**Kick-off: palm-sized indoor quadcopter steered by hand gestures**

Our toy range needs a small quadcopter that a child can steer by tilting a hand-held controller, and that backs away from a hand or a wall by itself. The 2.4 GHz controller is a separate project. This one covers the aircraft only.

**Volume and cost:** 100,000 a year. It is a cheap product, and every piece and every minute of assembly counts. Processes and suppliers are open.

**Targets**
- Size: within 145 x 145 mm and 50 mm high, ready to fly.
- Mass: 80 g at most, with battery.
- Flight: 0.12 h (just over 7 minutes) of hover on one charge, at a rating of 3.7 V and 15 W of motor power.
- Climb: full thrust of at least 1.3 times the weight with the cell at 3.7 V.
- Sensing: notice a hand or wall at 0.5 m ahead, behind and to both sides, and hold its height over a hand.
- Lights: it should glow all round in a dim room.

**Safety**
- A 12 mm fingertip must not reach a turning blade.
- It must survive falls from 1 m onto a hard floor, in any attitude.
- EN 71 and EN IEC 62115 apply. The battery comes out for every charge, its compartment must need a tool, and no fastener may come loose in a child's hand.
- The on/off control must stop the rotors whatever the firmware is doing. A jammed rotor must not become a fire risk.

**Must fit**
- Our existing USB charging lead for single 3.7 V lithium cells, with its two-pin BT2.0 connector.

**Use:** dry rooms, several flights a day, frequent bumps and hard landings.

---

## What the limits mean in newtons and amperes

At the 80 g limit the aircraft weighs 0.08 × 9.81 = 0.78 N, and a 1 m fall brings 0.8 J. For a hard landing I take 13 N sideways on one foot, about 17 times that weight.

The battery is 16 g and four small motors are 12 g. I aim at 61 g in all. My piece-by-piece estimate is about 71 g. I size thrust for 70 g: 0.69 N, or 0.17 N a rotor.

## Four rotors in a 145 mm square

| Choice | Alternative at the limits | Why it loses |
|---|---|---|
| 43.5 mm propellers on a 72 mm square | 55 mm propellers | With the same 7.4 mm from blade tip to ring's outside, the rings are 69.8 mm across and stand 5.4 mm apart. An eye barrel is 7.2 mm wide at its face |
| Brushed motor, propeller on its shaft | Geared motor | At least a gear, a shaft and a bearing more for each rotor |
| Brushed motor | Brushless motor | Three-phase drivers, where a brushed motor needs one transistor |
| Cell under the floor | Cell above the board | Crown at 37.7 (plugs) + 8 + 1.4 + 1.1 = 48.2 mm, over 5 mm above the cages, so it takes every inverted fall. The cell would also lie between button and switch |
| Cages moulded with the rings | Clipped-on cages | Four more pieces to mould and fit |

The motors are 20 mm long and hang below the rings anyway, so the space under the floor costs no height. The pods reach down to 8.2 mm above the ground, while the battery door's face stays at 18 mm.

## Lift from a 7 mm motor

The finger hoop below each rotor lies in air of 7 m/s. At an estimated drag coefficient of 1.5 it costs 100 mm² × 29 Pa × 1.5 = 0.004 N, or 2.5% on top of the rotor's 0.17 N. The struts put about 110 mm² into the same air; their drag isn't in the sums below yet and has to be added.

The motor gives 0.64 mN·m an ampere, less friction. In hover it takes 1.64 A for 0.97 mN·m at an estimated 26,300 rpm.

- **Is that enough air power?** Ideal hover at 0.71 N, hoops included, over four discs of 21.75 mm radius takes 5.0 W. The shafts deliver 4 × 0.97 mN·m × 2,750 rad/s = 10.7 W, which leaves room for a small blade's losses.
- **Motor power:** 4 × 1.64 A × (1.76 V back-EMF + 0.61 V in the winding) = 15.5 W at 70 g. At the 71 g of the pieces it is 0.3 W more, 15.8 W.
- **Full thrust at 3.7 V:** thrust follows torque. 1.42 times hover torque is 1.38 mN·m, which takes 2.3 A. It needs 2.1 V of back-EMF and 1.0 V in winding and line. The cell sags to about 3.14 V, so 1.42 is the limit.

Diagonal pairs turn the same way, so yaw comes from a difference in speed. There are no gears, brakes or encoders; the inertial sensor closes the loop.

## Holding a motor in thin plastic

Each can slides up into a pod 10.2 mm across. The bore tapers for the mould, so three straight ribs grip the 7 mm can by 0.1 mm on diameter. A 1 mm shoulder at the top takes the thrust, and a rubber foot snaps in below and closes the pod. Slots at the top let air to the can.

Three struts carry each pod. The two outboard ones narrow to 1.15 mm in the downwash and are 3.9 mm deep. The inboard one is a channel for the motor leads. I estimate 31 MPa in a strut under the 13 N landing, without help from the finger hoop and still to be tested. A ring screw stands right behind each outboard strut.

## Keeping fingers out and eyes clear

The blade tips clear the bore and the cage's ribs by at least 1.5 mm. Twelve ribs and two hoops cover each rotor. I take the 12 mm fingertip as a rigid ball.

- **Over the hub:** a 14 mm hole would let the fingertip down onto the spinning hub. The hub hoop is 3.3 mm wide and leaves 9.7 mm. The tip sinks 2.7 mm into that, and the hub lies 4.5 mm down, so 1.8 mm remain.
- **At the cage's edge:** resting on the ring's lip and the outer hoop, the ball has its centre 6.3 mm from the blades. Only 0.3 mm remain, and a push on the hoop can use that up.
- **From below:** the bare gap between pod and bore is 18 mm wide, and the blades run less than 5 mm above its edge. A hoop across the three struts splits it into 8.9 and 8.5 mm. The tip then rises 0.7 mm past the bore's edge and stays over 3 mm below the blades.

An infrared receiver looks out between each pair of rings, with its lamp in a hood below the floor. Light leaking inside would blind it, so it sits in a black boot with a foam pad behind, and each lamp wears an opaque tube. A fifth pair looks down, and a barometer under foam helps to hold height. Eight light beads in each hollow ring glow through the plastic.

## A battery door that opens every day

The cell is 25 × 42 × 8 mm. Foam below and in front takes up its scatter, and the bay lets it swell to 8.8 mm. The door turns on two hooks and closes with one M1.6 screw into a brass insert, because a thread cut in plastic would wear out. The screw's waist passes a 1.3 mm hole that its thread cannot slip through, so it stays in the door.

The cell is unplugged for charging, so the aircraft needs no charge socket.

## Stopping without the firmware

The canopy's button turns over a hardware latch, which kills the 3.0 V rail and with it every gate drive. A blocked motor draws 3.7 V / (0.37 + 0.07 + 0.06 Ω) = 7.4 A. The firmware cuts out on the voltage drop. Behind it stands a resettable 3 A fuse for each motor.

## Pieces, materials and processes

At 100,000 a year moulds pay for every plastic piece except the flat sheet.

| Piece | Material | Process | What it asks of the shape |
|---|---|---|---|
| Upper shell | ABS | injection moulding | Cages draw straight with the rings; four slides for the eyes |
| Lower frame | ABS | injection moulding | Long tapered cores in the pods |
| Canopy, battery door | ABS | injection moulding | Walls near 1 mm; button slit and hooks formed in steel |
| Propellers, two hands | PA6 | injection moulding | No undercuts |
| Feet, eye sleeves | TPE | injection moulding | The foot's barb springs off the steel; pins from both halves meet in the sleeve |
| Flight board | FR4 | etched, placed, soldered | Cross shape between the rings |
| Pads and gasket | foam | die cutting | Flat outlines |
| Insulating sheet | PET | die cutting | Flat outline |

Motors, cell, connectors, receivers, lamps, light strings, switch and screws are bought. Sixteen tapping screws are all 1.4 × 5 mm.

## Wires, assembly and service

Motor leads run under the motor, up a groove in the pod and along the inboard strut, pinched by ribs, to keyed plugs. Receivers and light strings share one five-pin plug on each side.

1. Melt in the insert; push in the motors and snap in the feet.
2. Screw down the board, plug in the motors and press on the propellers.
3. Press eyes and lights into the upper shell, lower it and drive twelve screws from below.
4. Connect the four side plugs through the deck's opening; fit the canopy with two screws.
5. Stick in the sheet and end pad, fit the cell, stow its plug behind it and close the door.

Changing a propeller means undoing the canopy, four plugs and fourteen screws. I accept that to keep the cages in one piece with the shell.

## Check against the brief

| Target | Verdict |
|---|---|
| 145 × 145 × 50 mm | Met: 130.3 × 130.3 × 42.8 mm |
| 80 g | Met on estimate: 61 g aimed at, about 71 g by pieces; to be weighed |
| 0.12 h hover | To be tested: 4.8 A × 0.12 h = 0.58 Ah of 0.60 Ah, before the struts' drag; if the cell gives less, it has to grow or the aircraft get lighter |
| 3.7 V, 15 W motor power | **Missed by 0.8 W:** 15.8 W by calculation for 71 g, at an estimated speed and with the finger hoops' drag but not the struts'; the cell gives 17.9 W with losses and electronics. A gram less saves 0.3 W, so at least 3 g have to come off; where has to be worked out, and the power measured |
| Thrust 1.3 × weight at 3.7 V | To be tested: without the struts' drag, 1.42 at 70 g; it falls to 1.3 at 76 g |
| Sensing at 0.5 m, height over a hand | To be tested |
| Glow all round | Eight beads a ring; brightness to be tested |
| 12 mm fingertip | **Not met yet.** A rigid tip stops over 3 mm below the blades and 1.8 mm above the hub, but at the cage's edge only 0.3 mm short of the blades, too little for a hoop that bends. The outer hoop has to sit further out; its place and its joints with the ribs have to be worked out. How far the hoops give under a push, and the thrust and flight time they cost, have to be measured |
| 1 m falls | **Not met yet.** At the 13 N I took for a landing, stopping 0.8 J needs 0.8 / 13 = 0.06 m, and no foot gives that far. Feet and struts must take up the fall between them, proved by drop tests in every attitude; thicker struts alone are stiffer, which raises the force, and they cost thrust |
| EN 71, EN IEC 62115 | Tool-opened door and captive screw provided; the fingertip's room at the cage's edge must be resolved; the rest to be tested |
| Off control | To be tested: by its circuit, the latch acts without the firmware |
| Jammed rotor | **Not met yet.** The fuse takes an estimated two seconds, and transistor and winding may not outlast it. A current trip in hardware must act before either overheats; its delay has to be worked out, so that a normal start passes |
| Several flights a day | Not shown: how long the motors' brushes and the cell last, and whether the pods' ribs keep their grip on warm motors, has to be tested |
| Charging lead | To be tested: the cell carries a BT2.0 plug; the existing lead must have the mating half and the same polarity |
| Cheap product | Not costed yet: pieces, moulds and assembly time have to be priced |

Two more margins are thin. The motor connectors are rated 2.5 A, exactly the peak current. At full thrust on a 3.7 V cell the supply stands only about 0.08 V above what the 3.0 V regulator needs. On a lower cell the firmware must limit thrust, by an amount still to be worked out. The connectors' heating at 2.5 A has to be measured; if they run hot, a larger type must replace them.

Open points, not yet in the model that follows; all four hold up its release:
- an outer hoop that keeps a fingertip well clear of the blades
- at least 3 g less, for the motor power
- current trip
- feet and struts that survive the fall

design.py (build123d, millimetres) builds the pieces and their assembly, and ends with product, the parts list, where each made piece names the folder of its shop programs. Its other words: bodies: what moves as one, the first standing still; joins: how the copies of a body hold; joints: a tree, each at 0 in the pose drawn; cables: drawn only; order: each copy with the way it comes from, and how far; show: about six seconds of the product at work; yearly: how many are made in a year; spec: the ratings, loads, sizes and flows of such a product; turn: leaves its place by turning; drives: what moves each axis; balances: it walks, flies, swims or balances. Part 1 of 2:

FILE: design.py
"""Mini gesture-controlled quadcopter. It stands on its feet, nose toward +y."""
from functools import cache
from math import cos, degrees, hypot, radians, sin, sqrt, tan

from build123d import *


# ---- mouldings in general
WALL = 1.0
DRAFT = 0.7  # degrees
SLOPE = tan(radians(DRAFT))
PLAY = 0.1  # a side, between mouldings
LEAD_IN = 0.3

# ---- rotor axes, on the corners of a square
AXIS = 36
DIAGONAL = hypot(AXIS, AXIS)
SIDES = (0, 90, 180, 270)  # the gaps between the rings: right, nose, left, tail

# ---- guard rings and deck
RING_R, BORE_R, THROAT_R, BORE_DRAFT = 29.15, 23.5, 23.4, 1.5
UNDERSIDE, DECK = 28.5, 36.3
TOP_ROLL, LOW_ROLL, BORE_ROLL = 3.8, 3.1, 1.0
NECK_R = 8  # hollow curve between two rings
RIM = 29.45  # lower edge of the outer wall
CHANNEL_IN, CHANNEL_OUT, CHANNEL_ROLL = 24.5, 27.8, 2.2
CEILING, FLOOR = DECK - 0.9, UNDERSIDE + WALL
NICK_ANGLES, NICK_W, NICK_H = (0, 98, 262), 2.0, 0.4  # in the rim, where a blade parts the shells

# ---- cages
RIBS, RIB_ROLL = 12, 0.35
RIB_W, RIB_DEPTH = 1.1, 1.25  # the least wall that fills
HUB_HOOP, MID_HOOP = (7.6, 42.7), (17.3, 41.5)  # radius, top
HUB_LIP = 2.2  # widens the hub's hoop inward, so that a 12 mm fingertip stops 1.8 above the hub
KNEE, KNEE_ROLL = (24.9, 38.8), 0.9
HOOP_W, HOOP_DEPTH = 1.1, 1.5

# ---- eye barrels
EYE_Z, EYE_FACE, EYE_BORE = 32.25, 42.0, 5.5
BARREL_SECTIONS = (34, 4.8), (EYE_FACE, 3.6)  # from the centre, half width
BARREL_CHIN = 28.65  # a full wall under the bore
BARREL_FACETS, CHIN_ROLL = ((2.1, 2.1), (1.5, 1.8)), 2.5  # lower and upper: across, high
EYE_SEAT, SEAT_HALF, SEAT_TOP = 35.3, 3.6, 35.1

# ---- canopy; a star is (radius of its flanks about the rotor axes, distance of its points)
CANOPY_FOOT, CROWN, DOME_R, CROWN_WALL = 35.9, 42.8, 122, 1.1
CANOPY_STAR, CANOPY_LEAN = (31.2, 32.8), (0.68, 0.6)
RECESS_STAR, RECESS_LEAN = (30.8, 33.6), (-1.5, -3)
OPENING_STAR, LEDGE = (32.3, 31.7), 0.9
POINT_ROLL, CROWN_ROLL = 1.3, 0.5
PANEL_EDGE, PANEL_FROM, PANEL_DEPTH = [(19, 4.1), (25, 2.6), (30, 1.9)], 22, 0.15
BUTTON_R, BUTTON_SLIT, BUTTON_NECK, BUTTON_ROOT = 5.7, 0.5, 3.7, 6.4
SYMBOL_R, SYMBOL_W, SYMBOL_DEPTH, SYMBOL_ARC = 4.1, 0.4, 0.15, 250
PUSHER_D, PUSHER_Y, PUSHER_GAP = 1.8, 2, 0.25  # the gap outlasts the scatter of posts, board and switch
CANOPY_BOSS, CANOPY_PILOT = 7.1, 6.2

# ---- pods and struts; angles count from a ring's outboard side
POD_R, POD_FOOT, POD_WAIST, POD_TOP = 5.1, 8.2, (20.2, 21.4), 32.4
POD_HOLE, SLOT_W, SLOT_FOOT, POD_CHAMFER = 4.2, 3.0, 26.8, (0.35, 0.9)
POD_BORE, POD_GRIP = 7.9, 6.9  # the bore is clear of the 7 mm can; three straight ribs grip it by 0.1
POD_LIP, POD_LIP_H, POD_LIP_ARC = 7.5, 0.9, 45  # the foot snaps in behind four lips; the slit pod springs off its core pin
CRUSH_ANGLES, CRUSH_FROM, CRUSH_CREST = (0, 120, 240), 16, (0.05, 0.5)
STRUT_ANGLES = (60, 180, 300)
STRUT_DEPTH, STRUT_RISE = 3.9, 0.45
STRUT_WIDTHS = [(POD_R - 0.5, 2.3), (15, 1.15), (BORE_R + 0.3, 1.9)]  # radius, width: 13 N across the foot gives 31 MPa in a strut and 17 in the ring
STRUT_SEAM = 0.6  # the mould's parting above a strut's lower edge
FINGER_HOOP_R, FINGER_HOOP_DEPTH = 14.5, 2.5  # halves the gap between pod and bore, so that no 12 mm fingertip reaches the blades from below
LUG_R, LUG_W, LUG_SHOULDER, LUG_TOP = 6.2, 3.6, 25.2, 26.4
PAD_W, PAD_TOP, PAD_LEAN = 8.0, 32.6, 0.15
GROOVE_W, GROOVE_DEPTH, GROOVE_WALL = 1.6, 1.2, 0.9  # way of the motor leads
MOTOR_LEAD, LEAD_PINCH, PINCH_RADII = 0.75, 1.3, (8, 14.5, 21)  # two leads of AWG 26, squeezed between three pairs of ribs
LEAD_WINDOW = (26.5, 4.0, 5.0)  # from the rotor axis, long, wide; passes the plug and vents the barometer
GUSSET = (3.35, 5.5, 2.6)  # off the strut's line, long, high; ties the inboard pad to the floor beside the window
SPRUE_AT, SPRUE_D = (6.5, 28.6), 2.2  # on the floor

# ---- tapping screws, all of one size
SCREW_D, SCREW_L, HEAD_D, HEAD_H = 1.4, 5, 2.7, 1.16
PILOT_D, PILOT_DEPTH, CLEAR_D, HEAD_ROOM, BOSS_D = 1.1, 4.7, 1.6, 3.1, 3.0
PAD_SCREW_ANGLES, NECK_SCREW_ANGLE = STRUT_ANGLES[::2], 135  # one right behind each outboard strut, and one in the neck
RING_SCREW_R, RING_SCREW_ANGLES = 26.2, (*PAD_SCREW_ANGLES, NECK_SCREW_ANGLE)
RING_SEAT, BRIDGE_TOP = 29.7, 30.65
CANOPY_SCREWS, CANOPY_SEAT = [(26.5, 0), (-26.5, 0)], 31.4
BOARD_SCREWS = [(19.3, -7.5), (-19.3, 7.5)]

# ---- battery bay
BAY_W, BAY_FRONT, BAY_TAIL, BAY_EDGE, BAY_CORNERS = 26, 23, -27.8, 19, (1, 4.5)  # corners: front, tail
BAY_L, BAY_Y = BAY_FRONT - BAY_TAIL, (BAY_TAIL + BAY_FRONT) / 2
CELL, CELL_ROLL = (25, 42, 8), 1.5  # 802540 pouch cell with its protection board; the bay takes one of 25.5 x 43, and lets it swell to 8.8
CELL_ROOM, PARTITION_NOTCH = 43.4, (4, 11)  # between two flat walls; the rear one lets the leads into the plug's pocket
CELL_TAIL = BAY_FRONT - CELL_ROOM
CELL_Y = CELL_TAIL + CELL[1] / 2
ROOF_WINDOWS, ROOF_WINDOW_W = [(7.5, 20), (-6.5, 4), (-19, -9)], 23
SHEET, CELL_PAD, END_PAD = (25.4, 42.6, 0.1), (14, 24, 2), (23, 6.5, 2)  # both pads are squeezed by a third
SHEET_CORNER, FOAM_CORNER = 1.8, 0.6
CELL_Z = UNDERSIDE - SHEET[2] - CELL[2]

# ---- battery door
DOOR_FACE, DOOR_GAP = BAY_EDGE - WALL, 0.25
DOOR_RIM, RIM_WALL, TOWER_WEB = 3, 1.05, 3  # high, thick, wide: a rim joins the flanks round the tail, and a web ties the screw's tower to it
DOOR_FLANK = [(17, 0), (15, 2), (-5, 2), (-8, 5), (-16, 5), (-17, DOOR_RIM), (BAY_TAIL - 2 * WALL, DOOR_RIM), (BAY_TAIL - 2 * WALL, 0)]  # along, high; the flanks stiffen the door, and shut the notches where fingers take the cell
FLANK_INSIDE = BAY_W / 2 - 0.15
HOOK_X, HOOK_W, HOOK_TOE, HOOK_ROOT, HOOK_T = 5.9, 3.4, 1.3, 1.6, 1.05
SILL, SILL_TOP = DOOR_FACE, BAY_EDGE  # foot of the front wall, which the hooks lie and turn on

# ---- the door is opened for every charge, so its screw is captive (EN IEC 62115) and runs in brass
DOOR_SCREW, DOOR_BOSS_D = (7.3, -31.2), 5.6
DOOR_SCREW_D, DOOR_SCREW_PITCH, DOOR_SCREW_L, DOOR_HEAD = 1.6, 0.35, 7, (3.2, 1.3)
WAIST_D, WAIST_L, KEEPER_D = 1.15, 4.5, 1.3  # the thread is screwed once through the door's narrow hole, and stays behind it
TOWER_D, TOWER_BORE = 4.0, 2.0  # the door bears on the insert; the thread backs out 3.5 into this room, and is free after 2.5
INSERT_Z = DOOR_FACE + WAIST_L
INSERT_D, INSERT_L, INSERT_KNURL = 2.6, 3, 3.0  # the insert's pilot, and the knurl that is melted in

# ---- motor: coreless 7 x 20 with a 1 x 5 shaft
MOTOR_D, MOTOR_L, SHAFT_D, SHAFT_OUT = 7, 20, 1, 5
MOTOR_TOP = POD_TOP - WALL
MOTOR_Z = MOTOR_TOP - MOTOR_L

# ---- propeller
PROP_R, HUB_D, HUB_Z, HUB_H = 21.75, 4.0, 32.7, 5.5
PROP_BORE, PROP_GRIP = 1.04, 0.9  # three flats in the bore bite on the shaft
BLADE_Z, BLADE_T, BLADE_CAMBER = 3.0, 0.75, (0.042, 0.026)  # camber of the back and of the face: 6% of the chord
BLADE_TWIST = [(0, 0.72), (6, 0.63), (12, 0.47), (18, 0.33), (23, 0.25)]  # radius, rise across the chord; pitched for the motor's 2.5 A
BLADE_EDGE = [(1, 1.6), (6, 2.9), (12, 3.9), (17, 4.0), (20.3, 2.7)]  # radius, half chord
BLADE_LINES = {"front right": -41, "rear right": 45, "rear left": -43, "front left": 35}

# ---- foot
FOOT_D, FLANGE_D, FLANGE_H = 5.7, 9.0, 1.3
FOOT_NECK, FOOT_BARB, FOOT_CORE, FOOT_NOTCH = 7.6, 8.2, 2.4, 1.8  # the barb stands 0.35 over the pod's lips and fills the bore up to the motor

RECEIVER, LENS_D, LENS_L, LENS_OFFSET = (4, 5, 2.3), 3.0, 1.7, 1.0  # Everlight IRM-H638T
LEG, LEG_PITCH, LEG_SPAN, LEG_RISE = (0.5, 0.2), 2.54, 6.6, 1.0
SLEEVE_D, SLEEVE_BORE, SLEEVE_WALL, SLEEVE_FLANGE, SLEEVE_SQUEEZE = 5.7, 3.75, 0.65, 0.7, 0.2  # the spigot is 0.2 over its barrel's bore
EYE_PAD = (7.1, 4.9, 1)  # shuts the sleeve behind the receiver
SLEEVE_W, SLEEVE_H, SLEEVE_L = EYE_PAD[0] + 2 * SLEEVE_WALL, EYE_PAD[1] + 2 * SLEEVE_WALL, SLEEVE_FLANGE + RECEIVER[2] + EYE_PAD[2]
RECEIVER_Z, RECEIVER_BACK = UNDERSIDE + SLEEVE_H / 2, EYE_SEAT - SLEEVE_FLANGE - RECEIVER[2]
EYE_STOP_X, EYE_STOP_Y, EYE_STOP, EYE_RAMP = EYE_SEAT - SLEEVE_L - 2 * PLAY, 3.5, (1.4, 1.4, 1.8), 0.9
LAMP_D, LAMP_L, LAMP_FLANGE, LAMP_PITCH, LAMP_BEND, LAMP_LEG = 3, 5.2, (3.8, 1), 2.54, 1.0, 0.5  # T-1 lamp
TUBE_WALL, TUBE_TAIL = 0.15, 0.4  # heat-shrink tube on each lamp, pinched shut behind it
EMITTER_Z, HOOD_R, HOOD_L = 26, 2.25, 7.4
HOODS = {angle: inside + WALL + 0.1 for angle, inside in ((0, BAY_W / 2), (90, BAY_FRONT), (180, BAY_W / 2), (270, -BAY_TAIL))}  # direction: where the hood starts
EMITTER_LEGS = 0.7  # beyond the hood's start
DOWN_EMITTER, DOWN_RECEIVER, SHROUD_EDGE = (19.3, 8), (-18.5, -8.2), 25

# ---- light strings; the beads lie between the screws, and the wire ends short of the neck's
STRING_R, STRING_Z, STRING_D, STRING_ENDS = 24.85, 31.6, 0.5, (-152, 112)
BEAD, BEAD_ANGLES, BEAD_RIB, BEAD_SQUEEZE = (1.3, 2.2, 1.1), range(-144, 109, 36), 0.9, 0.04

# ---- flight board and its plugs
BOARD_Z, BOARD_T = 30.6, 0.8  # low enough for a motor plug to draw out under the deck
BOARD_TOP = BOARD_Z + BOARD_T
BOARD_WAIST, BOARD_SIDE, BOARD_NOSE, BOARD_TAIL = 26.2, (23, 11.2), (9.5, 26.5), (10.3, -EYE_STOP_X)
BOARD_CUT = (5.3, 1.5)  # across, along: the tail's right corner keeps clear of the bead seat that comes down beside it
PEGS, PEG_D, POST_D, REST = [(7, 21.6), (7, -28)], 1.4, 2.6, (0, 5.75)
MOTOR_PINS, MOTOR_PITCH, MOTOR_PIN_HOLE = 13.6, 1.25, 0.5  # Molex PicoBlade 53048
MOTOR_SOCKET, MOTOR_NOSE, MOTOR_HEAD = (5.5, 4.25, 3.5), (3.0, 3.1, 2.3), (0.95, 4.25, 3.2)
MOTOR_MOUTH = MOTOR_PINS + 4.45
LOOM_AT, LOOM_PITCH = 19, 1.0  # JST SH BM05B
LOOM_SOCKET, LOOM_NOSE, LOOM_HEAD = (2.9, 7, 4.25), (1.9, 5.8, 3.2), (2.8, 7, 2.05)
LOOM_BIGHT, LOOM_BIGHT_Z = 3, 33.2  # across, lowest point: the slack that lets a loom's plug lift clear of its socket
LAMP_HOLE = 0.9
GRIP = 0.02  # a plug in its socket, a tube on its lamp
SWITCH, KEY_D, KEY_H, KEY_TRAVEL = (4.2, 3.2, 1.8), 2.2, 0.7, 0.2  # C&K PTS810, whose travel is 0.05 to 0.25
KEY_TOP = BOARD_TOP + SWITCH[2] + KEY_H
BAROMETER, BAROMETER_WINDOW = (9, 0), (2.6, 3.1)  # round a Bosch BMP280
BAROMETER_GASKET, BAROMETER_FOAM = (5.8, 6.3, 1.5), (5.8, 6.3, 2)

# ---- battery plug: it lies flat in the pocket behind the cell, under one loop of each pair of leads
POWER_SOCKET, POWER_NOSE, POWER_HEAD, POWER_PITCH = (6.5, 4, 6), (4.5, 2.8, 4.6), (4, 3.8, 5.6), 2.0
POWER_MOUTH, POWER_Y, POWER_Z = -4, -24.6, BAY_EDGE + POWER_SOCKET[1] / 2
POWER_LEAD, POWER_BEND, POWER_LOOP = 1.1, 3.3, 8  # AWG 24; the loops turn so far to each side
POWER_PADS, POWER_HOLE = [(-5.6, -25.2), (-8.5, -26.5)], 1.15
PIGTAIL_WINDOW = (-6.8, -24.9, 8.4, 4.6)  # x, y, long, wide; passes the socket
PIGTAIL_GRIP, PIGTAIL_SLOT = (-2.2, -25.9, 1.6, 2.4), 1.9  # x, y, long, deep; a fork under the roof squeezes both leads by 0.3

ON_BASE = (Align.CENTER, Align.CENTER, Align.MIN)
FROM_X = (Align.MIN, Align.CENTER, Align.MIN)


def polar(radius, angle):
    return radius * cos(radians(angle)), radius * sin(radians(angle))


def at_rotors():
    """The four rotor axes, each with its x pointing outboard."""
    return PolarLocations(DIAGONAL, 4, start_angle=45)


def at_sides():
    """The four gaps between the rings, each with its x pointing out."""
    return PolarLocations(0, 4)


def turned(angles, radius=0, z=0):
    return [Rot(0, 0, angle) * Pos(radius, 0, z) for angle in angles]


def level(z):
    return Plane.XY.offset(z)


def both_sides(points):
    """A closed outline from its right half."""
    return [*points, *((-u, v) for u, v in reversed(points))]


def strut_edge(radius):
    """Height of a strut's lower edge."""
    return UNDERSIDE - STRUT_RISE * (BORE_R - radius)


# ======== bodies that several pieces share
def plan(radius):
    """Four discs about the rotor axes, blended by the necks."""
    neck = Vector(AXIS + sqrt((RING_R + NECK_R) ** 2 - AXIS**2), 0)
    centre = Vector(AXIS, AXIS)
    touch = centre + (neck - centre).normalized() * radius
    throat = neck - Vector(RING_R + NECK_R - radius, 0)
    with BuildSketch() as outline:
        with BuildLine():
            for angle in range(0, 360, 90):
                for arc in ([(touch.X, -touch.Y), throat, touch], [touch, centre + polar(radius, 45), (touch.Y, touch.X)]):
                    ThreePointArc(*(Vector(point).rotate(Axis.Z, angle) for point in arc))
        make_face()
    return outline.sketch


@cache
def hull():
    """Rings and deck as one solid with rolled edges."""
    with BuildPart() as body:
        with BuildSketch(level(UNDERSIDE)):
            add(plan(RING_R))
        extrude(amount=DECK - UNDERSIDE)
        fillet(body.faces().sort_by(Axis.Z)[-1].edges(), TOP_ROLL)
        fillet(body.faces().sort_by(Axis.Z)[0].edges(), LOW_ROLL)
    return body.part


def hollow(grow=0):
    """The room under the deck and in the rings."""
    with BuildPart() as body:
        with BuildSketch(level(UNDERSIDE - 1)):
            add(plan(CHANNEL_OUT + grow))
        extrude(amount=CEILING + grow - UNDERSIDE + 1)
        draft(body.faces().filter_by(GeomType.CYLINDER), level(RIM), DRAFT)
        fillet(body.faces().sort_by(Axis.Z)[-1].edges(), CHANNEL_ROLL + grow)
    return body.part


def star(size, lean, foot, height, inset=0, roll=0):
    """A four-pointed body whose flanks and points lean in by so much a millimetre of height."""
    radius, point = size[0] + inset * hypot(1, lean[0]), size[1] - inset * hypot(1, lean[1])
    with BuildPart() as body:
        for z, half in ((foot, point), (foot + height, point - lean[1] * height)):
            with BuildSketch(level(z)):
                Rectangle(2 * half, 2 * half)
        loft(ruled=True)
        with at_rotors(), Locations((0, 0, foot)):
            Cone(radius, radius + lean[0] * height, height, rotation=(0, 0, 0), align=ON_BASE, mode=Mode.SUBTRACT)
        if roll:
            fillet([e for e in body.edges() if e.bounding_box().size.Z > height / 2], roll)
    return body.part


def dome(top, radius=DOME_R):
    """All that lies under a shallow spherical cap."""
    with BuildPart() as body:
        with BuildSketch(Plane.XZ):
            with BuildLine():
                rim = (AXIS + 2, top - radius + sqrt(radius**2 - (AXIS + 2) ** 2))
                RadiusArc((0, top), rim, radius)
                Polyline(rim, (rim[0], UNDERSIDE), (0, UNDERSIDE), (0, top))
            make_face()
        revolve(axis=Axis.Z)
    return body.part


def sector(inner, outer, foot, top, width):
    """A piece of a ring on the x axis, so wide at the screw circle."""
    angle = degrees(width / RING_SCREW_R)
    with BuildPart() as body:
        with BuildSketch(Plane.XZ.rotated((0, 0, -angle / 2))):
            with Locations((inner, foot)):
                Rectangle(outer - inner, top - foot, align=Align.MIN)
        revolve(axis=Axis.Z, revolution_arc=angle)
    return body.part


def pad_outline(play=0):
    """A strut's pad as seen from the motor, run through the ring's inner wall."""
    half = PAD_W / 2 + play
    with BuildPart() as body:
        with BuildSketch(Plane.YZ.offset(BORE_R - 1)):
            Polygon(*both_sides([(half, UNDERSIDE - 1), (half, FLOOR), (half - PAD_LEAN, PAD_TOP + play)]), align=None)
        extrude(amount=CHANNEL_IN + 0.3 - BORE_R + 1, dir=(1, 0, 0))
    return body.part


def pilot(length=PILOT_DEPTH):
    """Cored hole for a tapping screw that comes from below, with its lead-in."""
    with BuildPart() as body:
        with BuildSketch(Plane.XZ):
            Polygon((0, 0), (PILOT_D / 2 + 0.15, 0), (PILOT_D / 2 + length * SLOPE / 2, LEAD_IN), (PILOT_D / 2 - length * SLOPE / 2, length), (0, length), align=None)
        revolve(axis=Axis.Z)
    return body.part


def gripping_bore(diameter, grip, depth):
    """A bore up z with three flats, which yield to a pin and so spare the hub; with its lead-in."""
    with BuildPart() as body:
        with BuildSketch():
            Circle(diameter / 2)
            RegularPolygon(grip / 2, 3, major_radius=False, mode=Mode.INTERSECT)
        extrude(amount=depth)
        Cone(diameter / 2 + 0.2, grip / 2 - 0.05, LEAD_IN + 0.1, align=ON_BASE)
    return body.part


# ======== upper shell
def rib_line(drop=0):
    """Three points of the arc that the cage's ribs follow."""
    return [(HUB_HOOP[0], HUB_HOOP[1] - 0.15 - drop), (MID_HOOP[0], MID_HOOP[1] - 0.15 - drop), (KNEE[0], KNEE[1] - drop)]


def cage():
    foot = DECK - 1.3
    with BuildPart() as rib:
        with BuildSketch(Plane.XZ) as side:
            with BuildLine():
                ThreePointArc(*rib_line())
                leg = Polyline(KNEE, (KNEE[0] + 0.05, DECK - 0.3), (BORE_R + 0.5, foot), (THROAT_R - 0.06, foot), (THROAT_R - 0.12, KNEE[1] - 0.7))
                under = ThreePointArc(leg @ 1, *rib_line(RIB_DEPTH)[1::-1])
                Line(under @ 1, rib_line()[0])
            make_face()
            fillet(side.vertices().sort_by_distance(KNEE)[0], KNEE_ROLL)
        extrude(amount=RIB_W / 2, both=True)
        flanks = [edge for edge in rib.edges() if abs(edge.center().Y) > RIB_W / 4 and edge.center().X > HUB_HOOP[0] + 1]
        fillet([edge for edge in flanks if edge.center().X > KNEE[0] - 0.4 or edge.center().Z > under.center().Y + 0.7], RIB_ROLL)
    with BuildPart() as body:
        with BuildSketch(Plane.XZ):
            for (radius, top), lip in ((HUB_HOOP, HUB_LIP), (MID_HOOP, 0)):
                with Locations((radius - lip / 2, top - HOOP_DEPTH / 2)):
                    RectangleRounded(HOOP_W + lip, HOOP_DEPTH, RIB_ROLL)
        revolve(axis=Axis.Z)
        with PolarLocations(0, RIBS, start_angle=15):
            add(rib.part)
    return body.part


def barrel():
    (low_in, low), (high_in, high) = BARREL_FACETS
    with BuildPart() as body:
        for x, half in BARREL_SECTIONS:
            with BuildSketch(Plane.YZ.offset(x)) as section:
                Polygon(*both_sides([(half - low_in, BARREL_CHIN), (half, BARREL_CHIN + low), (half, DECK - high), (half - high_in, DECK)]), align=None)
                fillet(section.vertices().filter_by_position(Axis.Y, BARREL_CHIN - 1, EYE_Z), CHIN_ROLL)
        loft(ruled=True)
        chamfer(body.faces().sort_by(Axis.X)[-1].edges().group_by(Axis.Z)[-1], 0.4)
    return body.part


def eye_bore():
    length = EYE_FACE - EYE_SEAT + 0.5
    with BuildPart() as body:
        with Locations(Pos(EYE_FACE - length, 0, EYE_Z) * Rot(0, 90, 0)):
            Cone(EYE_BORE / 2 - 0.01, EYE_BORE / 2 - 0.01 + length * SLOPE, length, align=ON_BASE)
    return body.part


def eye_pocket():
    """Room behind a barrel for the sleeve's flange and its receiver."""
    with BuildPart() as body:
        with BuildSketch(level(SEAT_TOP)), Locations((EYE_SEAT + 0.01, 0)):
            Rectangle(1.2, 2 * (SEAT_HALF + PLAY), align=(Align.MAX, Align.CENTER))
        extrude(amount=SEAT_TOP - UNDERSIDE, dir=(0, 0, -1), taper=-DRAFT)
    return body.part


def duct():
    """The bore of a ring, rolled out at the top."""
    with BuildPart() as body:
        with BuildSketch(Plane.XZ):
            with BuildLine():
                lip = RadiusArc((THROAT_R, DECK - BORE_ROLL), (THROAT_R + BORE_ROLL, DECK), BORE_ROLL)
                Polyline(lip @ 1, (0, DECK), (0, UNDERSIDE), (THROAT_R + (DECK - BORE_ROLL - UNDERSIDE) * tan(radians(BORE_DRAFT)), UNDERSIDE), lip @ 0)
            make_face()
        revolve(axis=Axis.Z)
    return body.part


def bead_seat():
    """A rib across a ring's channel, notched so that it presses a bead of the light string against the inner wall."""
    foot, top, back = STRING_Z - BEAD[2] / 2 - 0.3, STRING_Z + BEAD[2] / 2, CHANNEL_IN + BEAD[0] - BEAD_SQUEEZE
    with BuildPart() as body:
        with BuildSketch(level(foot)), Locations((RING_SCREW_R, 0)):
            Rectangle(4, BEAD_RIB)
        extrude(amount=DECK - foot, taper=-DRAFT)
        with BuildSketch(Plane.XZ):
            Polygon((BORE_R, foot), (back + LEAD_IN, foot), (back, foot + LEAD_IN), (back, top), (BORE_R, top), align=None)
        extrude(amount=BEAD_RIB, both=True, mode=Mode.SUBTRACT)
    return body.part


def ring_inside():
    """A ring's inner wall with its notches for the strut pads, and the screw bosses and bead seats across its channel."""
    with BuildPart() as body:
        with Locations((0, 0, UNDERSIDE)):
            Cone(CHANNEL_IN - 0.02, CHANNEL_IN - 0.02 + (DECK - UNDERSIDE) * SLOPE, DECK - UNDERSIDE, align=ON_BASE)
        with BuildSketch(level(BRIDGE_TOP)):
            with Locations(*turned(RING_SCREW_ANGLES, RING_SCREW_R)):
                Rectangle(4, BOSS_D)
        extrude(amount=DECK - BRIDGE_TOP, taper=-DRAFT)
        with Locations(*turned(BEAD_ANGLES)):
            add(bead_seat())
        with Locations(*turned(PAD_SCREW_ANGLES)):  # the string's wire passes behind the pad, clear of the face that the screw clamps
            add(sector(CHANNEL_IN - 0.2, STRING_R + 0.35, BRIDGE_TOP, STRING_Z + 0.45, 2 * BOSS_D), mode=Mode.SUBTRACT)
        with Locations(*turned(STRUT_ANGLES)):
            add(pad_outline(PLAY), mode=Mode.SUBTRACT)
    return body.part


@cache
def make_upper_shell():
    with BuildPart() as seat:  # flat seat for a sleeve's flange
        with BuildSketch(Plane.YZ.offset(EYE_SEAT - 0.2)):
            Polygon(*both_sides([(2.2, BARREL_CHIN), (SEAT_HALF - 0.1, BARREL_CHIN + 1.6), (SEAT_HALF, DECK)]), align=None)
        extrude(amount=2, dir=(1, 0, 0))
    with BuildPart() as room:
        add(hollow())
        with at_rotors():
            add(ring_inside(), mode=Mode.SUBTRACT)
        with at_sides():
            add(seat.part, mode=Mode.SUBTRACT)
        add(star(RECESS_STAR, (-1, -1), CANOPY_FOOT - LEDGE, LEDGE, inset=-WALL), mode=Mode.SUBTRACT)  # ledge under the recess
        with at_sides():
            add(eye_pocket())
    with BuildPart() as shell:
        add(hull())
        split(bisect_by=level(RIM))
        with at_sides():
            add(barrel())
        with at_rotors(), Locations((0, 0, UNDERSIDE)):
            Cylinder(CHANNEL_IN + 0.5, RIM - UNDERSIDE, align=ON_BASE)
        add(room.part, mode=Mode.SUBTRACT)
        with at_rotors():
            add(duct(), mode=Mode.SUBTRACT)
            with Locations(*turned(RING_SCREW_ANGLES, RING_SCREW_R, BRIDGE_TOP)):
                add(pilot(), mode=Mode.SUBTRACT)
            with Locations(*turned(NICK_ANGLES, RING_SCREW_R, RIM)):
                Box(RING_R - RING_SCREW_R, NICK_W, NICK_H, align=FROM_X, mode=Mode.SUBTRACT)
        with at_sides():
            add(eye_bore(), mode=Mode.SUBTRACT)
        add(star(RECESS_STAR, RECESS_LEAN, CANOPY_FOOT, 0.6, roll=1.6), mode=Mode.SUBTRACT)
        add(star(OPENING_STAR, (-SLOPE, -SLOPE), CEILING - 1, 2, roll=1), mode=Mode.SUBTRACT)
        with at_rotors():
            add(cage())
    return shell.part


# ======== canopy
def button_slit():
    """The cut that frees the button's tongue on three sides."""
    shoulder = sqrt(BUTTON_R**2 - BUTTON_NECK**2)
    with BuildSketch() as slit:
        for grow, mode in ((BUTTON_SLIT / 2, Mode.ADD), (-BUTTON_SLIT / 2, Mode.SUBTRACT)):
            Circle(BUTTON_R + grow, mode=mode)
            with Locations((0, -BUTTON_ROOT)):
                Rectangle(2 * (BUTTON_NECK + grow), BUTTON_ROOT - shoulder + 1, align=(Align.CENTER, Align.MIN), mode=mode)
    return slit.sketch


def panel_bed():
    """A shallow bed in one point of the canopy, running out toward the crown."""
    tip = PANEL_EDGE[-1][0]
    start, end = (CROWN - DOME_R + sqrt(DOME_R**2 - x**2) for x in (PANEL_FROM, tip))
    with BuildPart() as bed:
        with BuildSketch(level(DECK)):
            with BuildLine():
                left, right = (ThreePointArc(*((x, side * y) for x, y in PANEL_EDGE)) for side in (1, -1))
                Line(left @ 0, right @ 0)
                Line(left @ 1, right @ 1)
            make_face()
        extrude(amount=CROWN - DECK, dir=(0, 0, 1))
        split(bisect_by=Plane((PANEL_FROM, 0, start), z_dir=(start - end + PANEL_DEPTH, 0, tip - PANEL_FROM)))
    return bed.part


@cache
def make_canopy():
    height, boss_foot = CROWN - CANOPY_FOOT + 0.1, CANOPY_SEAT + WALL
    with BuildPart() as room:
        add(star(CANOPY_STAR, CANOPY_LEAN, CANOPY_FOOT, height - 1, inset=WALL))
        add(dome(CROWN - CROWN_WALL), mode=Mode.INTERSECT)
    with BuildPart() as body:
        add(star(CANOPY_STAR, CANOPY_LEAN, CANOPY_FOOT, height))
        add(dome(CROWN), mode=Mode.INTERSECT)
        fillet([e for e in body.edges() if e.bounding_box().min.Z < CANOPY_FOOT + 0.01 < e.center().Z], POINT_ROLL)
        fillet(body.faces().sort_by(Axis.Z)[-1].outer_wire().edges(), CROWN_ROLL)
        add(room.part, mode=Mode.SUBTRACT)
        with Locations(*((x, y, boss_foot) for x, y in CANOPY_SCREWS)):
            Cone(BOSS_D / 2, BOSS_D / 2 + 0.1, CANOPY_BOSS, align=ON_BASE)
            add(pilot(CANOPY_PILOT), mode=Mode.SUBTRACT)
        with Locations((0, PUSHER_Y, KEY_TOP + PUSHER_GAP)):  # the button's pusher
            Cone(PUSHER_D / 2, PUSHER_D / 2 + 0.1, CROWN - 0.5 - KEY_TOP - PUSHER_GAP, align=ON_BASE)
        with at_sides():
            add(panel_bed(), mode=Mode.SUBTRACT)
        with BuildSketch(level(CROWN - 2)):
            add(button_slit())
        extrude(amount=3, mode=Mode.SUBTRACT)
        with BuildSketch(level(CROWN - SYMBOL_DEPTH)):  # the grooves moulded into the button: an open ring and a bar
            SlotArc(Edge.make_circle(SYMBOL_R, start_angle=-90 - SYMBOL_ARC / 2, end_angle=SYMBOL_ARC / 2 - 90), SYMBOL_W)
            with Locations((0, 0.6 * SYMBOL_R)):
                SlotOverall(0.85 * SYMBOL_R, SYMBOL_W, rotation=90)
        extrude(amount=1, mode=Mode.SUBTRACT)
    return body.part


# ======== lower frame
def up_strut(outline, start, stop):
    """An outline (across, above the lower edge) drawn along a strut from one radius to another."""
    with BuildPart() as body:
        with BuildSketch(Plane.YZ.offset(start)):
            Polygon(*both_sides([(u, strut_edge(start) + v) for u, v in outline]), align=None)
        extrude(amount=hypot(1, STRUT_RISE) * (stop - start), dir=(1, 0, STRUT_RISE))
    return body.part


def crush_rib():
    """Its crest runs straight at the grip's size, and fades into the bore below as a lead-in."""
    with BuildPart() as body:
        for z, crest, width in ((CRUSH_FROM - 1.5, POD_BORE / 2, CRUSH_CREST[0]), (CRUSH_FROM, POD_GRIP / 2, CRUSH_CREST[0]), (MOTOR_TOP, POD_GRIP / 2, CRUSH_CREST[1])):
            with BuildSketch(level(z)):
                Polygon((crest, width / 2), (crest, -width / 2), (crest + 0.6, -width / 2 - 0.5), (crest + 0.6, width / 2 + 0.5), align=None)
        loft(ruled=True)
    return body.part


def pod_lip():
    """One of the catches in a pod's mouth, with a lead-in below."""
    top, back = POD_FOOT + POD_LIP_H, POD_BORE / 2 + 0.25
    with BuildPart() as body:
        with BuildSketch(Plane.XZ.rotated((0, 0, -POD_LIP_ARC / 2))):
            Polygon((back, POD_FOOT), (POD_BORE / 2 + 0.02, POD_FOOT), (POD_LIP / 2, POD_FOOT + LEAD_IN), (POD_LIP / 2, top), (back, top + 0.25), align=None)
        revolve(axis=Axis.Z, revolution_arc=POD_LIP_ARC)
    return body.part


def pod_bore():
    """The motor's seat: a tapering bore with three crush ribs, between the foot's catches and the shoulder that takes the thrust."""
    depth = MOTOR_TOP - POD_FOOT
    with BuildPart() as body:
        with Locations((0, 0, POD_FOOT)):
            Cone(POD_BORE / 2, POD_BORE / 2 - depth * SLOPE, depth, align=ON_BASE)
        with Locations(*turned(CRUSH_ANGLES)):
            add(crush_rib(), mode=Mode.SUBTRACT)
        with PolarLocations(0, 4, start_angle=45):
            add(pod_lip(), mode=Mode.SUBTRACT)
    return body.part


def pod_slot():
    with BuildPart() as body:
        with BuildSketch(Plane.YZ.offset(POD_HOLE / 2 + 0.9)):
            with BuildLine():
                foot = RadiusArc((-SLOT_W / 2, SLOT_FOOT + SLOT_W / 2), (SLOT_W / 2, SLOT_FOOT + SLOT_W / 2), -SLOT_W / 2)
                Polyline(foot @ 1, (SLOT_W / 2 + 0.07, POD_TOP + 1), (-SLOT_W / 2 - 0.07, POD_TOP + 1), foot @ 0)
            make_face()
        extrude(amount=POD_R - 2, dir=(1, 0, 0))
    return body.part


def lead_groove():
    """Up the pod's wall, narrowing onto the leads, and along the underside of a strut between ribs that pinch them."""
    half, neck = GROOVE_W / 2, LEAD_PINCH / 2
    with BuildPart() as body:
        add(up_strut([(half + 0.05, POD_FOOT - strut_edge(POD_R) - 2), (neck + 0.03, -0.5), (neck, GROOVE_DEPTH)], POD_GRIP / 2 - 0.5, LUG_R + 0.2))
        add(up_strut([(half + 0.04, -0.7), (half, GROOVE_DEPTH)], LUG_R + 0.2, CHANNEL_IN + 0.5))
        with Locations(*((radius, side * (neck + 0.6), strut_edge(radius) - 1) for radius in PINCH_RADII for side in (-1, 1))):
            Cone(0.45, 0.7, GROOVE_DEPTH + 1.6, align=ON_BASE, mode=Mode.SUBTRACT)
    return body.part


def lead_window():
    """The way of a motor's plug up through the floor, with its lead-in."""
    with BuildPart() as body:
        for z, grow in ((UNDERSIDE, 2 * LEAD_IN), (UNDERSIDE + LEAD_IN, 0), (FLOOR, 0)):
            with BuildSketch(level(z)), Locations((-LEAD_WINDOW[0], 0)):
                Rectangle(LEAD_WINDOW[1] + grow, LEAD_WINDOW[2] + grow)
        loft(ruled=True)
    return body.part


def gussets():
    across, length, height = GUSSET
    with BuildPart() as body:
        for side in (-1, 1):
            with BuildSketch(Plane.XZ.offset(side * across)):
                Polygon((BORE_R + 0.3, FLOOR - 0.3), (BORE_R + 0.3 + length, FLOOR - 0.3), (BORE_R + 0.3 + length, FLOOR + 0.3), (CHANNEL_IN, FLOOR + height), (BORE_R + 0.3, FLOOR + height), align=None)
            extrude(amount=0.45, both=True)
    return body.part


def finger_hoop():
    """Ties the three struts together under the propeller; its foot lies on the struts' parting."""
    foot, half, lean = strut_edge(FINGER_HOOP_R) + STRUT_SEAM, HOOP_W / 2, FINGER_HOOP_DEPTH * SLOPE
    with BuildPart() as body:
        with BuildSketch(Plane.XZ):
            Polygon((FINGER_HOOP_R - half, foot), (FINGER_HOOP_R + half, foot), (FINGER_HOOP_R + half - lean, foot + FINGER_HOOP_DEPTH), (FINGER_HOOP_R - half + lean, foot + FINGER_HOOP_DEPTH), align=None)
        revolve(axis=Axis.Z)
    return body.part


def strut():
    with BuildPart() as lug:
        with BuildSketch(Plane.XZ):
            Polygon((POD_R - 1, strut_edge(POD_R - 1) - 0.2), (LUG_R, strut_edge(LUG_R) - 0.2), (LUG_R - 0.08, LUG_SHOULDER), (POD_R - 0.2, LUG_TOP), (POD_R - 1, LUG_TOP), align=None)
        extrude(amount=LUG_W, both=True)
        with BuildSketch(Plane.YZ):
            Polygon(*both_sides([(LUG_W / 2, POD_WAIST[0] - 1), (LUG_W / 2, POD_WAIST[1] + 0.3), (LUG_W / 2 - 0.1, LUG_TOP + 1)]), align=None)
        extrude(amount=LUG_R + 1, both=True, mode=Mode.INTERSECT)
    with BuildPart() as body:
        with BuildSketch(Plane.XZ):
            Polygon((BORE_R - 0.1, UNDERSIDE), (CHANNEL_IN + 0.2, UNDERSIDE), (CHANNEL_IN + 0.2, FLOOR), (CHANNEL_IN + 0.09, FLOOR), (CHANNEL_IN + 0.05, PAD_TOP - 0.6),
                    (CHANNEL_IN - 0.45, PAD_TOP), (BORE_R - 0.06, PAD_TOP), (BORE_R - 0.1, FLOOR), align=None)
        revolve(axis=Axis.Z)
        add(pad_outline(), mode=Mode.INTERSECT)
        for radius, width in STRUT_WIDTHS:
            with BuildSketch(Plane.YZ.offset(radius)):
                Polygon(*both_sides([(width / 2 - lean, strut_edge(radius) + z) for lean, z in ((0.01, 0), (0, STRUT_SEAM), (0.05, STRUT_DEPTH))]), align=None)
        loft(ruled=True)
        add(lug.part)
    return body.part


@cache
def motor_mount():
    """A pod on its three struts, with the finger hoop across them."""
    with BuildPart() as body:
        with BuildSketch(Plane.XZ) as side:
            end = POD_R - 0.15
            Polygon((0, POD_FOOT), (end - POD_CHAMFER[0], POD_FOOT), (end, POD_FOOT + POD_CHAMFER[1]), (POD_R, POD_WAIST[0]), (POD_R, POD_WAIST[1]),
                    (end, POD_TOP), (POD_HOLE / 2, POD_TOP), (POD_HOLE / 2, POD_TOP - 2), (0, POD_TOP - 2), align=None)
            fillet(side.vertices().sort_by_distance((end, POD_TOP))[0], 0.4)
        revolve(axis=Axis.Z)
        with Locations(*turned(STRUT_ANGLES)):
            add(strut())
        add(finger_hoop())
        with Locations(*turned([180])):  # the inboard strut is a channel below
            half = GROOVE_W / 2 + GROOVE_WALL
            add(up_strut([(half - 0.01, -0.05), (half, STRUT_SEAM), (half - 0.02, GROOVE_DEPTH + 0.3), (half - 0.6, GROOVE_DEPTH + WALL)], POD_R, BORE_R + 0.2))
            add(gussets())
        add(pod_bore(), mode=Mode.SUBTRACT)
        with Locations(*turned(STRUT_ANGLES)):
            add(pod_slot(), mode=Mode.SUBTRACT)
    return body.part


def bay_outline(grow=0):
    with BuildSketch() as outline:
        with Locations((0, BAY_Y)):
            Rectangle(BAY_W + 2 * grow, BAY_L + 2 * grow)
        for end, corner in zip((-1, 0), BAY_CORNERS):
            fillet(outline.vertices().group_by(Axis.Y)[end], corner + grow)
    return outline.sketch


def bay_walls():
    """The walls, notched for the door's flanks and rim, and the sill for its hooks."""
    height = FLOOR - BAY_EDGE
    with BuildPart() as body:
        for grow, taper, mode in ((WALL, -DRAFT, Mode.ADD), (0, DRAFT, Mode.SUBTRACT)):
            with BuildSketch(level(BAY_EDGE)):
                add(bay_outline(grow))
            extrude(amount=height, taper=taper, mode=mode)
        with BuildSketch(Plane.YZ):
            Polygon(*((y, BAY_EDGE + z) for y, z in DOOR_FLANK), align=None)
            offset(amount=DOOR_GAP, kind=Kind.INTERSECTION)
        extrude(amount=BAY_W, both=True, mode=Mode.SUBTRACT)
        with BuildSketch(Plane.YZ):
            Polygon((BAY_FRONT, BAY_EDGE), (BAY_FRONT, SILL + LEAD_IN), (BAY_FRONT + LEAD_IN, SILL), (BAY_FRONT + WALL - 0.2, SILL), (BAY_FRONT + WALL, SILL + 0.2), (BAY_FRONT + WALL, BAY_EDGE), align=None)
        extrude(amount=BAY_W / 2 - BAY_CORNERS[0] - 1, both=True)
    return body.part


def partition():
    """The flat wall behind the cell, with a ramp that leads the cell in, the notch for its leads, and room at its ends for the door's flanks."""
    back, ramp, tip = CELL_TAIL - 1.1, BAY_EDGE + 2.5, BAY_EDGE + 0.6
    end, notch = FLANK_INSIDE - DOOR_GAP, BAY_EDGE + DOOR_RIM + DOOR_GAP
    lean = (UNDERSIDE - ramp) * SLOPE
    with BuildPart() as body:
        with BuildSketch(Plane.YZ):
            Polygon((CELL_TAIL, UNDERSIDE), (back, UNDERSIDE), (back + lean + 0.03, tip), (back + lean + 0.53, tip), (CELL_TAIL - lean, ramp), align=None)
        extrude(amount=BAY_W / 2 + 0.3, both=True)
        with BuildSketch(Plane.XZ.offset(-CELL_TAIL)):
            left, right = PARTITION_NOTCH
            Polygon((left - 0.5, BAY_EDGE), (right + 0.5, BAY_EDGE), (right, UNDERSIDE), (left, UNDERSIDE), align=None)
            Polygon((end - 0.05, BAY_EDGE), (BAY_W, BAY_EDGE), (BAY_W, notch), (end, notch), align=None)
            Polygon((-BAY_W, BAY_EDGE), (0.05 - end, BAY_EDGE), (-end, notch), (-BAY_W, notch), align=None)
        extrude(amount=2, both=True, mode=Mode.SUBTRACT)
    return body.part


def pigtail_grip():
    """The fork that takes the pull and the bending off the pigtail's solder joints."""
    x, y, length, depth = PIGTAIL_GRIP
    half, foot = PIGTAIL_SLOT / 2, UNDERSIDE - depth
    with BuildPart() as body:
        for side in (-1, 1):
            with BuildSketch(Plane.YZ.offset(x)):
                Polygon(*((y + side * u, z) for u, z in ((half, UNDERSIDE), (half, foot + 0.6), (half + 0.4, foot), (half + 1.1, foot), (half + 1.15, UNDERSIDE))), align=None)
            extrude(amount=length, dir=(1, 0, 0))
    return body.part


def trough(radius, start, length):
    """A round-bottomed trough along x about a side emitter, open to the floor."""
    with BuildPart() as body:
        with BuildSketch(Plane.YZ.offset(start)):
            with BuildLine():
                bottom = RadiusArc((-radius, EMITTER_Z), (radius, EMITTER_Z), -radius)
                Polyline(bottom @ 1, (radius + 0.05, FLOOR), (-radius - 0.05, FLOOR), bottom @ 0)
            make_face()
        extrude(amount=length, dir=(1, 0, 0))
        split(bisect_by=Plane((start, 0, FLOOR), z_dir=(1, 0, SLOPE)))
    return body.part


def hood(start):
    """The trough's wall, cut back below so that the lamp lights a wide field."""
    with BuildPart() as body:
        add(trough(HOOD_R + WALL, start - 0.5, HOOD_L))
        split(bisect_by=Plane((start + HOOD_L - 1, 0, UNDERSIDE), z_dir=(-2, 0, 1)))
    return body.part


def hook_window():
    """Opens the bay's front wall above the sill that a hook of the door rests on."""
    with BuildPart() as body:
        with BuildSketch(level(SILL_TOP)):
            with Locations((0, BAY_FRONT + 0.6)):
                Rectangle(HOOK_W + 2 * DOOR_GAP, 1.6)
        extrude(amount=FLOOR - SILL_TOP, taper=-DRAFT)
    return body.part


def insert_hole(depth):
    """It takes the insert's pilot and is 0.45 under its knurl, whose melt fills the grooves; cored on up the boss."""
    radius = (INSERT_KNURL - 0.45) / 2
    with BuildPart() as body:
        with BuildSketch(Plane.XZ):
            Polygon((0, 0), (radius + 0.15, 0), (radius, 0.2), (radius, INSERT_L), (radius - 0.1, depth), (0, depth), align=None)
        revolve(axis=Axis.Z)
    return body.part


def eye_notch():
    """Room in the floor, and over the rear lamp's hood, for the box of an eye's sleeve."""
    with BuildPart() as body:
        with Locations((EYE_STOP_X, 0, UNDERSIDE - PLAY)):
            Box(2 * SLEEVE_L, SLEEVE_W + 2 * PLAY, WALL + PLAY, align=FROM_X)
    return body.part


def eye_stop():
    """Stands behind a sleeve; its ramp pushes the sleeve home as the shell comes down."""
    length, width, height = EYE_STOP
    with BuildPart() as body:
        with BuildSketch(Plane.XZ):
            Polygon((0, 0), (0, height - EYE_RAMP), (-EYE_RAMP, height), (-length, height), (-length, 0), align=None)
        extrude(amount=width / 2, both=True)
    return body.part


def head_well():
    """Room for the head of a canopy screw."""
    with BuildPart() as body:
        with Locations((0, 0, UNDERSIDE)):
            Cone(HEAD_ROOM / 2 + 0.05, HEAD_ROOM / 2, CANOPY_SEAT - UNDERSIDE, align=ON_BASE)
    return body.part


@cache
def make_lower_frame():
    """Floor, ring bottoms, struts, pods and battery bay."""
    boss_height = UNDERSIDE - INSERT_Z
    with BuildPart() as frame:
        with BuildSketch(level(UNDERSIDE)):
            add(plan(CHANNEL_OUT - PLAY))
            with at_rotors():
                Circle(CHANNEL_IN + PLAY, mode=Mode.SUBTRACT)
            for start, end in ROOF_WINDOWS:
                with Locations((0, (start + end) / 2)):
                    RectangleRounded(ROOF_WINDOW_W, end - start, 2.5, mode=Mode.SUBTRACT)
            with Locations(PIGTAIL_WINDOW[:2]):
                RectangleRounded(*PIGTAIL_WINDOW[2:], 1.5, mode=Mode.SUBTRACT)
        extrude(amount=WALL)
        add(hull(), mode=Mode.INTERSECT)
        with at_rotors():
            add(lead_window(), mode=Mode.SUBTRACT)

        # battery bay with the plug's pocket and the door's screw boss
        add(bay_walls())
        add(partition())
        add(pigtail_grip())
        with Locations((*DOOR_SCREW, INSERT_Z)):
            Cone(DOOR_BOSS_D / 2, DOOR_BOSS_D / 2 + boss_height * SLOPE, boss_height, align=ON_BASE)
            add(insert_hole(boss_height), mode=Mode.SUBTRACT)
        with Locations((-HOOK_X, 0), (HOOK_X, 0)):
            add(hook_window(), mode=Mode.SUBTRACT)

        # seats of the infrared parts
        for angle, start in HOODS.items():
            with Locations(*turned([angle])):
                add(hood(start))
                add(trough(HOOD_R, start + 0.05, HOOD_L), mode=Mode.SUBTRACT)
        for wall, top, lean, mode in ((WALL, UNDERSIDE, SLOPE, Mode.ADD), (0, FLOOR, -SLOPE, Mode.SUBTRACT)):
            grow = (top - SHROUD_EDGE) * lean
            for z, gap in ((SHROUD_EDGE, 0.3 + wall), (top, 0.3 + wall + grow)):
                with BuildSketch(level(z)), Locations(DOWN_RECEIVER):
                    RectangleRounded(RECEIVER[0] + 2 * gap, RECEIVER[1] + 2 * gap, gap)
            loft(ruled=True, mode=mode)
            with Locations((*DOWN_EMITTER, SHROUD_EDGE)):
                Cone(HOOD_R + 0.05 + wall, HOOD_R + 0.05 + wall + grow, top - SHROUD_EDGE, align=ON_BASE, mode=mode)
        with at_sides():
            add(eye_notch(), mode=Mode.SUBTRACT)
        with Locations(*turned(SIDES[:3])), Locations(*((EYE_STOP_X, side * EYE_STOP_Y, FLOOR) for side in (-1, 1))):  # at the tail, the board's edge is the stop
            add(eye_stop())

        # the sprue's stub, and the posts of the board and of the canopy
        with Locations((*SPRUE_AT, FLOOR)):
            Cone(SPRUE_D / 2 + 0.1, SPRUE_D / 2, PAD_TOP - FLOOR, align=ON_BASE)
        with Locations(*((*at, FLOOR) for at in (*PEGS, REST))):
            Cylinder(POST_D / 2, BOARD_Z - FLOOR, align=ON_BASE)
        with Locations(*((*at, BOARD_Z) for at in PEGS)):
            Cone(PEG_D / 2, PEG_D / 2 - 0.15, BOARD_T + 0.5, align=ON_BASE)
        with Locations(*((*at, FLOOR) for at in BOARD_SCREWS)):
            Cylinder(BOSS_D / 2 + 0.1, BOARD_Z - FLOOR, align=ON_BASE)
        with Locations(*((*at, SHROUD_EDGE - 0.2) for at in BOARD_SCREWS)):
            Cone(BOSS_D / 2, BOSS_D / 2 + 0.1, UNDERSIDE - SHROUD_EDGE + 0.2, align=ON_BASE)
        with Locations(*(Pos(*at, BOARD_Z) * Rot(180, 0, 0) for at in BOARD_SCREWS)):
            add(pilot(), mode=Mode.SUBTRACT)
        with Locations(*CANOPY_SCREWS):
            with Locations((0, 0, FLOOR)):
                Cone(HEAD_ROOM / 2 + WALL + 0.1, HEAD_ROOM / 2 + WALL, CANOPY_SEAT + WALL - FLOOR, align=ON_BASE)
            add(head_well(), mode=Mode.SUBTRACT)
            Cylinder(CLEAR_D / 2, DECK, align=ON_BASE, mode=Mode.SUBTRACT)

        # in each ring: the motor mount, the way of its leads, and three raised screw seats, two of them in one with a strut's pad
        with at_rotors():
            add(motor_mount())
            with Locations(*turned([180])):
                add(lead_groove(), mode=Mode.SUBTRACT)
            with Locations(*turned(PAD_SCREW_ANGLES)):
                add(sector(BORE_R + 0.5, CHANNEL_OUT - PLAY - 0.03, FLOOR, BRIDGE_TOP, HEAD_ROOM + 2 * WALL))
            with Locations(*turned([NECK_SCREW_ANGLE])):
                add(sector(CHANNEL_IN + PLAY + 0.03, CHANNEL_OUT + WALL, FLOOR, BRIDGE_TOP, HEAD_ROOM + 2 * WALL))
            with Locations(*turned(RING_SCREW_ANGLES)):
                add(sector(CHANNEL_IN, CHANNEL_OUT, UNDERSIDE, RING_SEAT, HEAD_ROOM), mode=Mode.SUBTRACT)
                with Locations((RING_SCREW_R, 0)):
                    Cylinder(CLEAR_D / 2, DECK, align=ON_BASE, mode=Mode.SUBTRACT)
    return frame.part


# ======== battery door
def door_flank():
    inside, height = FLANK_INSIDE, max(z for _, z in DOOR_FLANK)
    with BuildPart() as body:
        with BuildSketch(Plane.YZ):
            Polygon(*((y, BAY_EDGE + z) for y, z in DOOR_FLANK), align=None)
        extrude(amount=BAY_W, dir=(1, 0, 0))
        with BuildSketch(Plane.XZ.offset(-BAY_TAIL - BAY_CORNERS[1])):
            outside, lean = BAY_W / 2 + WALL, height * SLOPE
            Polygon((inside, BAY_EDGE), (outside, BAY_EDGE), (outside - lean, BAY_EDGE + height), (inside + lean + 0.15, BAY_EDGE + height), (inside + lean, BAY_EDGE + height - LEAD_IN), align=None)
        extrude(amount=BAY_L, dir=(0, 1, 0), mode=Mode.INTERSECT)
    return body.part

def door_rim():
    """Runs round the tail from flank to flank, with the web to the screw's tower."""
    with BuildPart() as body:
        for grow, taper, mode in ((WALL, DRAFT, Mode.ADD), (WALL - RIM_WALL, -DRAFT, Mode.SUBTRACT)):
            with BuildSketch(level(BAY_EDGE)):
                add(bay_outline(grow))
            extrude(amount=DOOR_RIM, taper=taper, mode=mode)
        split(bisect_by=Plane.XZ.offset(-BAY_TAIL - BAY_CORNERS[1]))
        with BuildSketch(level(BAY_EDGE)), Locations(DOOR_SCREW):
            Rectangle(TOWER_WEB, BAY_TAIL - WALL / 2 - DOOR_SCREW[1], align=(Align.CENTER, Align.MIN))
        extrude(amount=DOOR_RIM, taper=DRAFT)
    return body.part


@cache
def make_door():
    """Its bevelled front edge lies behind the sill, so that it swings open on its hooks and then lifts away."""
    front, toe, tower = BAY_FRONT - DOOR_GAP, SILL_TOP + PLAY, INSERT_Z - BAY_EDGE
    with BuildPart() as door:
        with BuildSketch(level(DOOR_FACE)) as outline:
            add(bay_outline(WALL))
            with Locations((DOOR_SCREW[0], DOOR_SCREW[1] + 2)):
                SlotCenterToCenter(4, DOOR_BOSS_D, rotation=90)
            fillet(outline.vertices().filter_by_position(Axis.Y, BAY_TAIL - WALL - 0.01, BAY_TAIL - WALL + 0.4).filter_by_position(Axis.X, 0, BAY_W / 2), 0.6)
        extrude(amount=WALL)
        fillet(door.faces().sort_by(Axis.Z)[0].edges(), 0.4)
        with BuildSketch(Plane.YZ):
            Polygon((front, BAY_EDGE), (front, BAY_EDGE - 0.4), (front - 0.6, DOOR_FACE), (front + 2, DOOR_FACE), (front + 2, BAY_EDGE), align=None)
        extrude(amount=BAY_W, both=True, mode=Mode.SUBTRACT)
        for side in (-1, 1):
            with BuildSketch(Plane.YZ.offset(side * HOOK_X)):
                Polygon((front, BAY_EDGE), (front - HOOK_ROOT, BAY_EDGE), (front - HOOK_ROOT + 0.6, toe + HOOK_T), (front + HOOK_TOE, toe + HOOK_T),
                        (front + HOOK_TOE, toe + PLAY), (front + HOOK_TOE - LEAD_IN, toe), (front, toe), align=None)
            extrude(amount=HOOK_W / 2, both=True)
        add(door_flank())
        add(mirror(door_flank(), Plane.YZ, mode=Mode.PRIVATE))
        add(door_rim())
        with Locations((*DOOR_SCREW, BAY_EDGE)):
            Cone(TOWER_D / 2, TOWER_D / 2 - tower * SLOPE, tower, align=ON_BASE)
            Cone(TOWER_BORE / 2, TOWER_BORE / 2 + tower * SLOPE, tower, align=ON_BASE, mode=Mode.SUBTRACT)
        with Locations((*DOOR_SCREW, DOOR_FACE)):
            Cylinder(KEEPER_D / 2, WALL, align=ON_BASE, mode=Mode.SUBTRACT)
            Cone(DOOR_SCREW_D / 2, KEEPER_D / 2, 0.2, align=ON_BASE, mode=Mode.SUBTRACT)
    return door.part


# ======== propellers; hand 1 turns anticlockwise from above, -1 clockwise
def blade_sheet(hand, reach, upper, lower):
    """A twisted slab along x between two cambered faces, each (height on the blade line, camber)."""
    with BuildPart() as body:
        for radius, rise in BLADE_TWIST:
            with BuildSketch(Plane.YZ.offset(radius)):
                with BuildLine():
                    back, face = (Bezier(*((y, BLADE_Z + z + hand * rise * y + camber * reach**2 * (1 if y == 0 else -1)) for y in (-reach, 0, reach))) for z, camber in (upper, lower))
                    Line(back @ 0, face @ 0)
                    Line(back @ 1, face @ 1)
                make_face()
        loft()
    return body.part


def propeller(hand):
    with BuildPart() as blade:
        add(blade_sheet(hand, 5, (BLADE_T / 2, BLADE_CAMBER[0]), (-BLADE_T / 2, BLADE_CAMBER[1])))
        with BuildSketch():
            with BuildLine():
                edge = Spline(*BLADE_EDGE, (PROP_R, 0), *((x, -y) for x, y in reversed(BLADE_EDGE)))
                Line(edge @ 1, edge @ 0)
            make_face()
        extrude(amount=HUB_H, mode=Mode.INTERSECT)
    with BuildPart() as body:
        Cylinder(HUB_D / 2, HUB_H, align=ON_BASE)
        fillet(body.edges().sort_by(Axis.Z)[-1], 0.8)
        with PolarLocations(0, 2):
            add(blade.part)
        add(gripping_bore(PROP_BORE, PROP_GRIP, MOTOR_TOP + SHAFT_OUT - HUB_Z), mode=Mode.SUBTRACT)  # the shaft goes in to the bore's end
    return body.part


def make_propeller_a():
    return propeller(1)


def make_propeller_b():
    return propeller(-1)


# ======== foot and eye sleeve
def make_foot():
    flange, lip = POD_FOOT - FLANGE_H, POD_FOOT + POD_LIP_H
    with BuildPart() as foot:
        with BuildSketch(Plane.XZ) as side:
            with BuildLine():
                tip = RadiusArc((0, 0), (FOOT_D / 2, FOOT_D / 2), -FOOT_D / 2)
                Polyline(tip @ 1, (FOOT_D / 2 + 0.08, flange), (FLANGE_D / 2, flange), (FLANGE_D / 2, POD_FOOT), (FOOT_NECK / 2, POD_FOOT),
                         (FOOT_NECK / 2, lip), (FOOT_BARB / 2, lip + 0.15), (FOOT_BARB / 2, MOTOR_Z - 0.7),  # the plug
                         (POD_LIP / 2 - 0.2, MOTOR_Z), (FOOT_CORE / 2 + 0.12, MOTOR_Z), (FOOT_CORE / 2, FOOT_D / 2))
                RadiusArc((FOOT_CORE / 2, FOOT_D / 2), (0, (FOOT_D - FOOT_CORE) / 2), FOOT_CORE / 2)
                Line((0, (FOOT_D - FOOT_CORE) / 2), (0, 0))
            make_face()
            fillet(side.vertices().sort_by_distance((FLANGE_D / 2, flange))[0], 0.7)
        revolve(axis=Axis.Z)
        with Locations(Pos(0, 0, POD_FOOT + 0.4) * Rot(0, 0, 180)):  # way out for the motor leads
            Box(FOOT_BARB, FOOT_NOTCH, MOTOR_Z, align=FROM_X, mode=Mode.SUBTRACT)
    return foot.part


def make_eye_sleeve():
    """A carbon-black boot that lets infrared reach the receiver through its mouth only. z looks out of the barrel, y is up; the flange's front is at z = 0."""
    length, centre = EYE_FACE + 0.1 - EYE_SEAT, RECEIVER_Z - EYE_Z
    with BuildPart() as sleeve:
        with Locations((0, centre, -SLEEVE_L)):  # the box round the receiver, with a lead-in at its back
            Box(SLEEVE_W, SLEEVE_H, SLEEVE_L, align=ON_BASE)
            chamfer(sleeve.faces().sort_by(Axis.Z)[0].edges(), LEAD_IN)
            add(die_cut((*EYE_PAD[:2], EYE_PAD[2] + LEG_RISE + 0.2), FOAM_CORNER), mode=Mode.SUBTRACT)
            Box(RECEIVER[0] - SLEEVE_SQUEEZE, RECEIVER[1] - SLEEVE_SQUEEZE, SLEEVE_L - SLEEVE_FLANGE, align=ON_BASE, mode=Mode.SUBTRACT)
        Cone(SLEEVE_D / 2, SLEEVE_D / 2 - length * SLOPE, length, align=ON_BASE)
        chamfer(sleeve.edges().sort_by(Axis.Z)[-1], 0.2)
        with Locations((0, 0, -SLEEVE_FLANGE)):
            Cone(SLEEVE_BORE / 2, SLEEVE_BORE / 2 + length * SLOPE, length + SLEEVE_FLANGE, align=ON_BASE, mode=Mode.SUBTRACT)
    return sleeve.part


# ======== flight board and die-cut pieces
def spot(angle, x, y=0):
    """A point given along and across a direction from the centre."""
    point = Vector(x, y).rotate(Axis.Z, angle)
    return point.X, point.Y
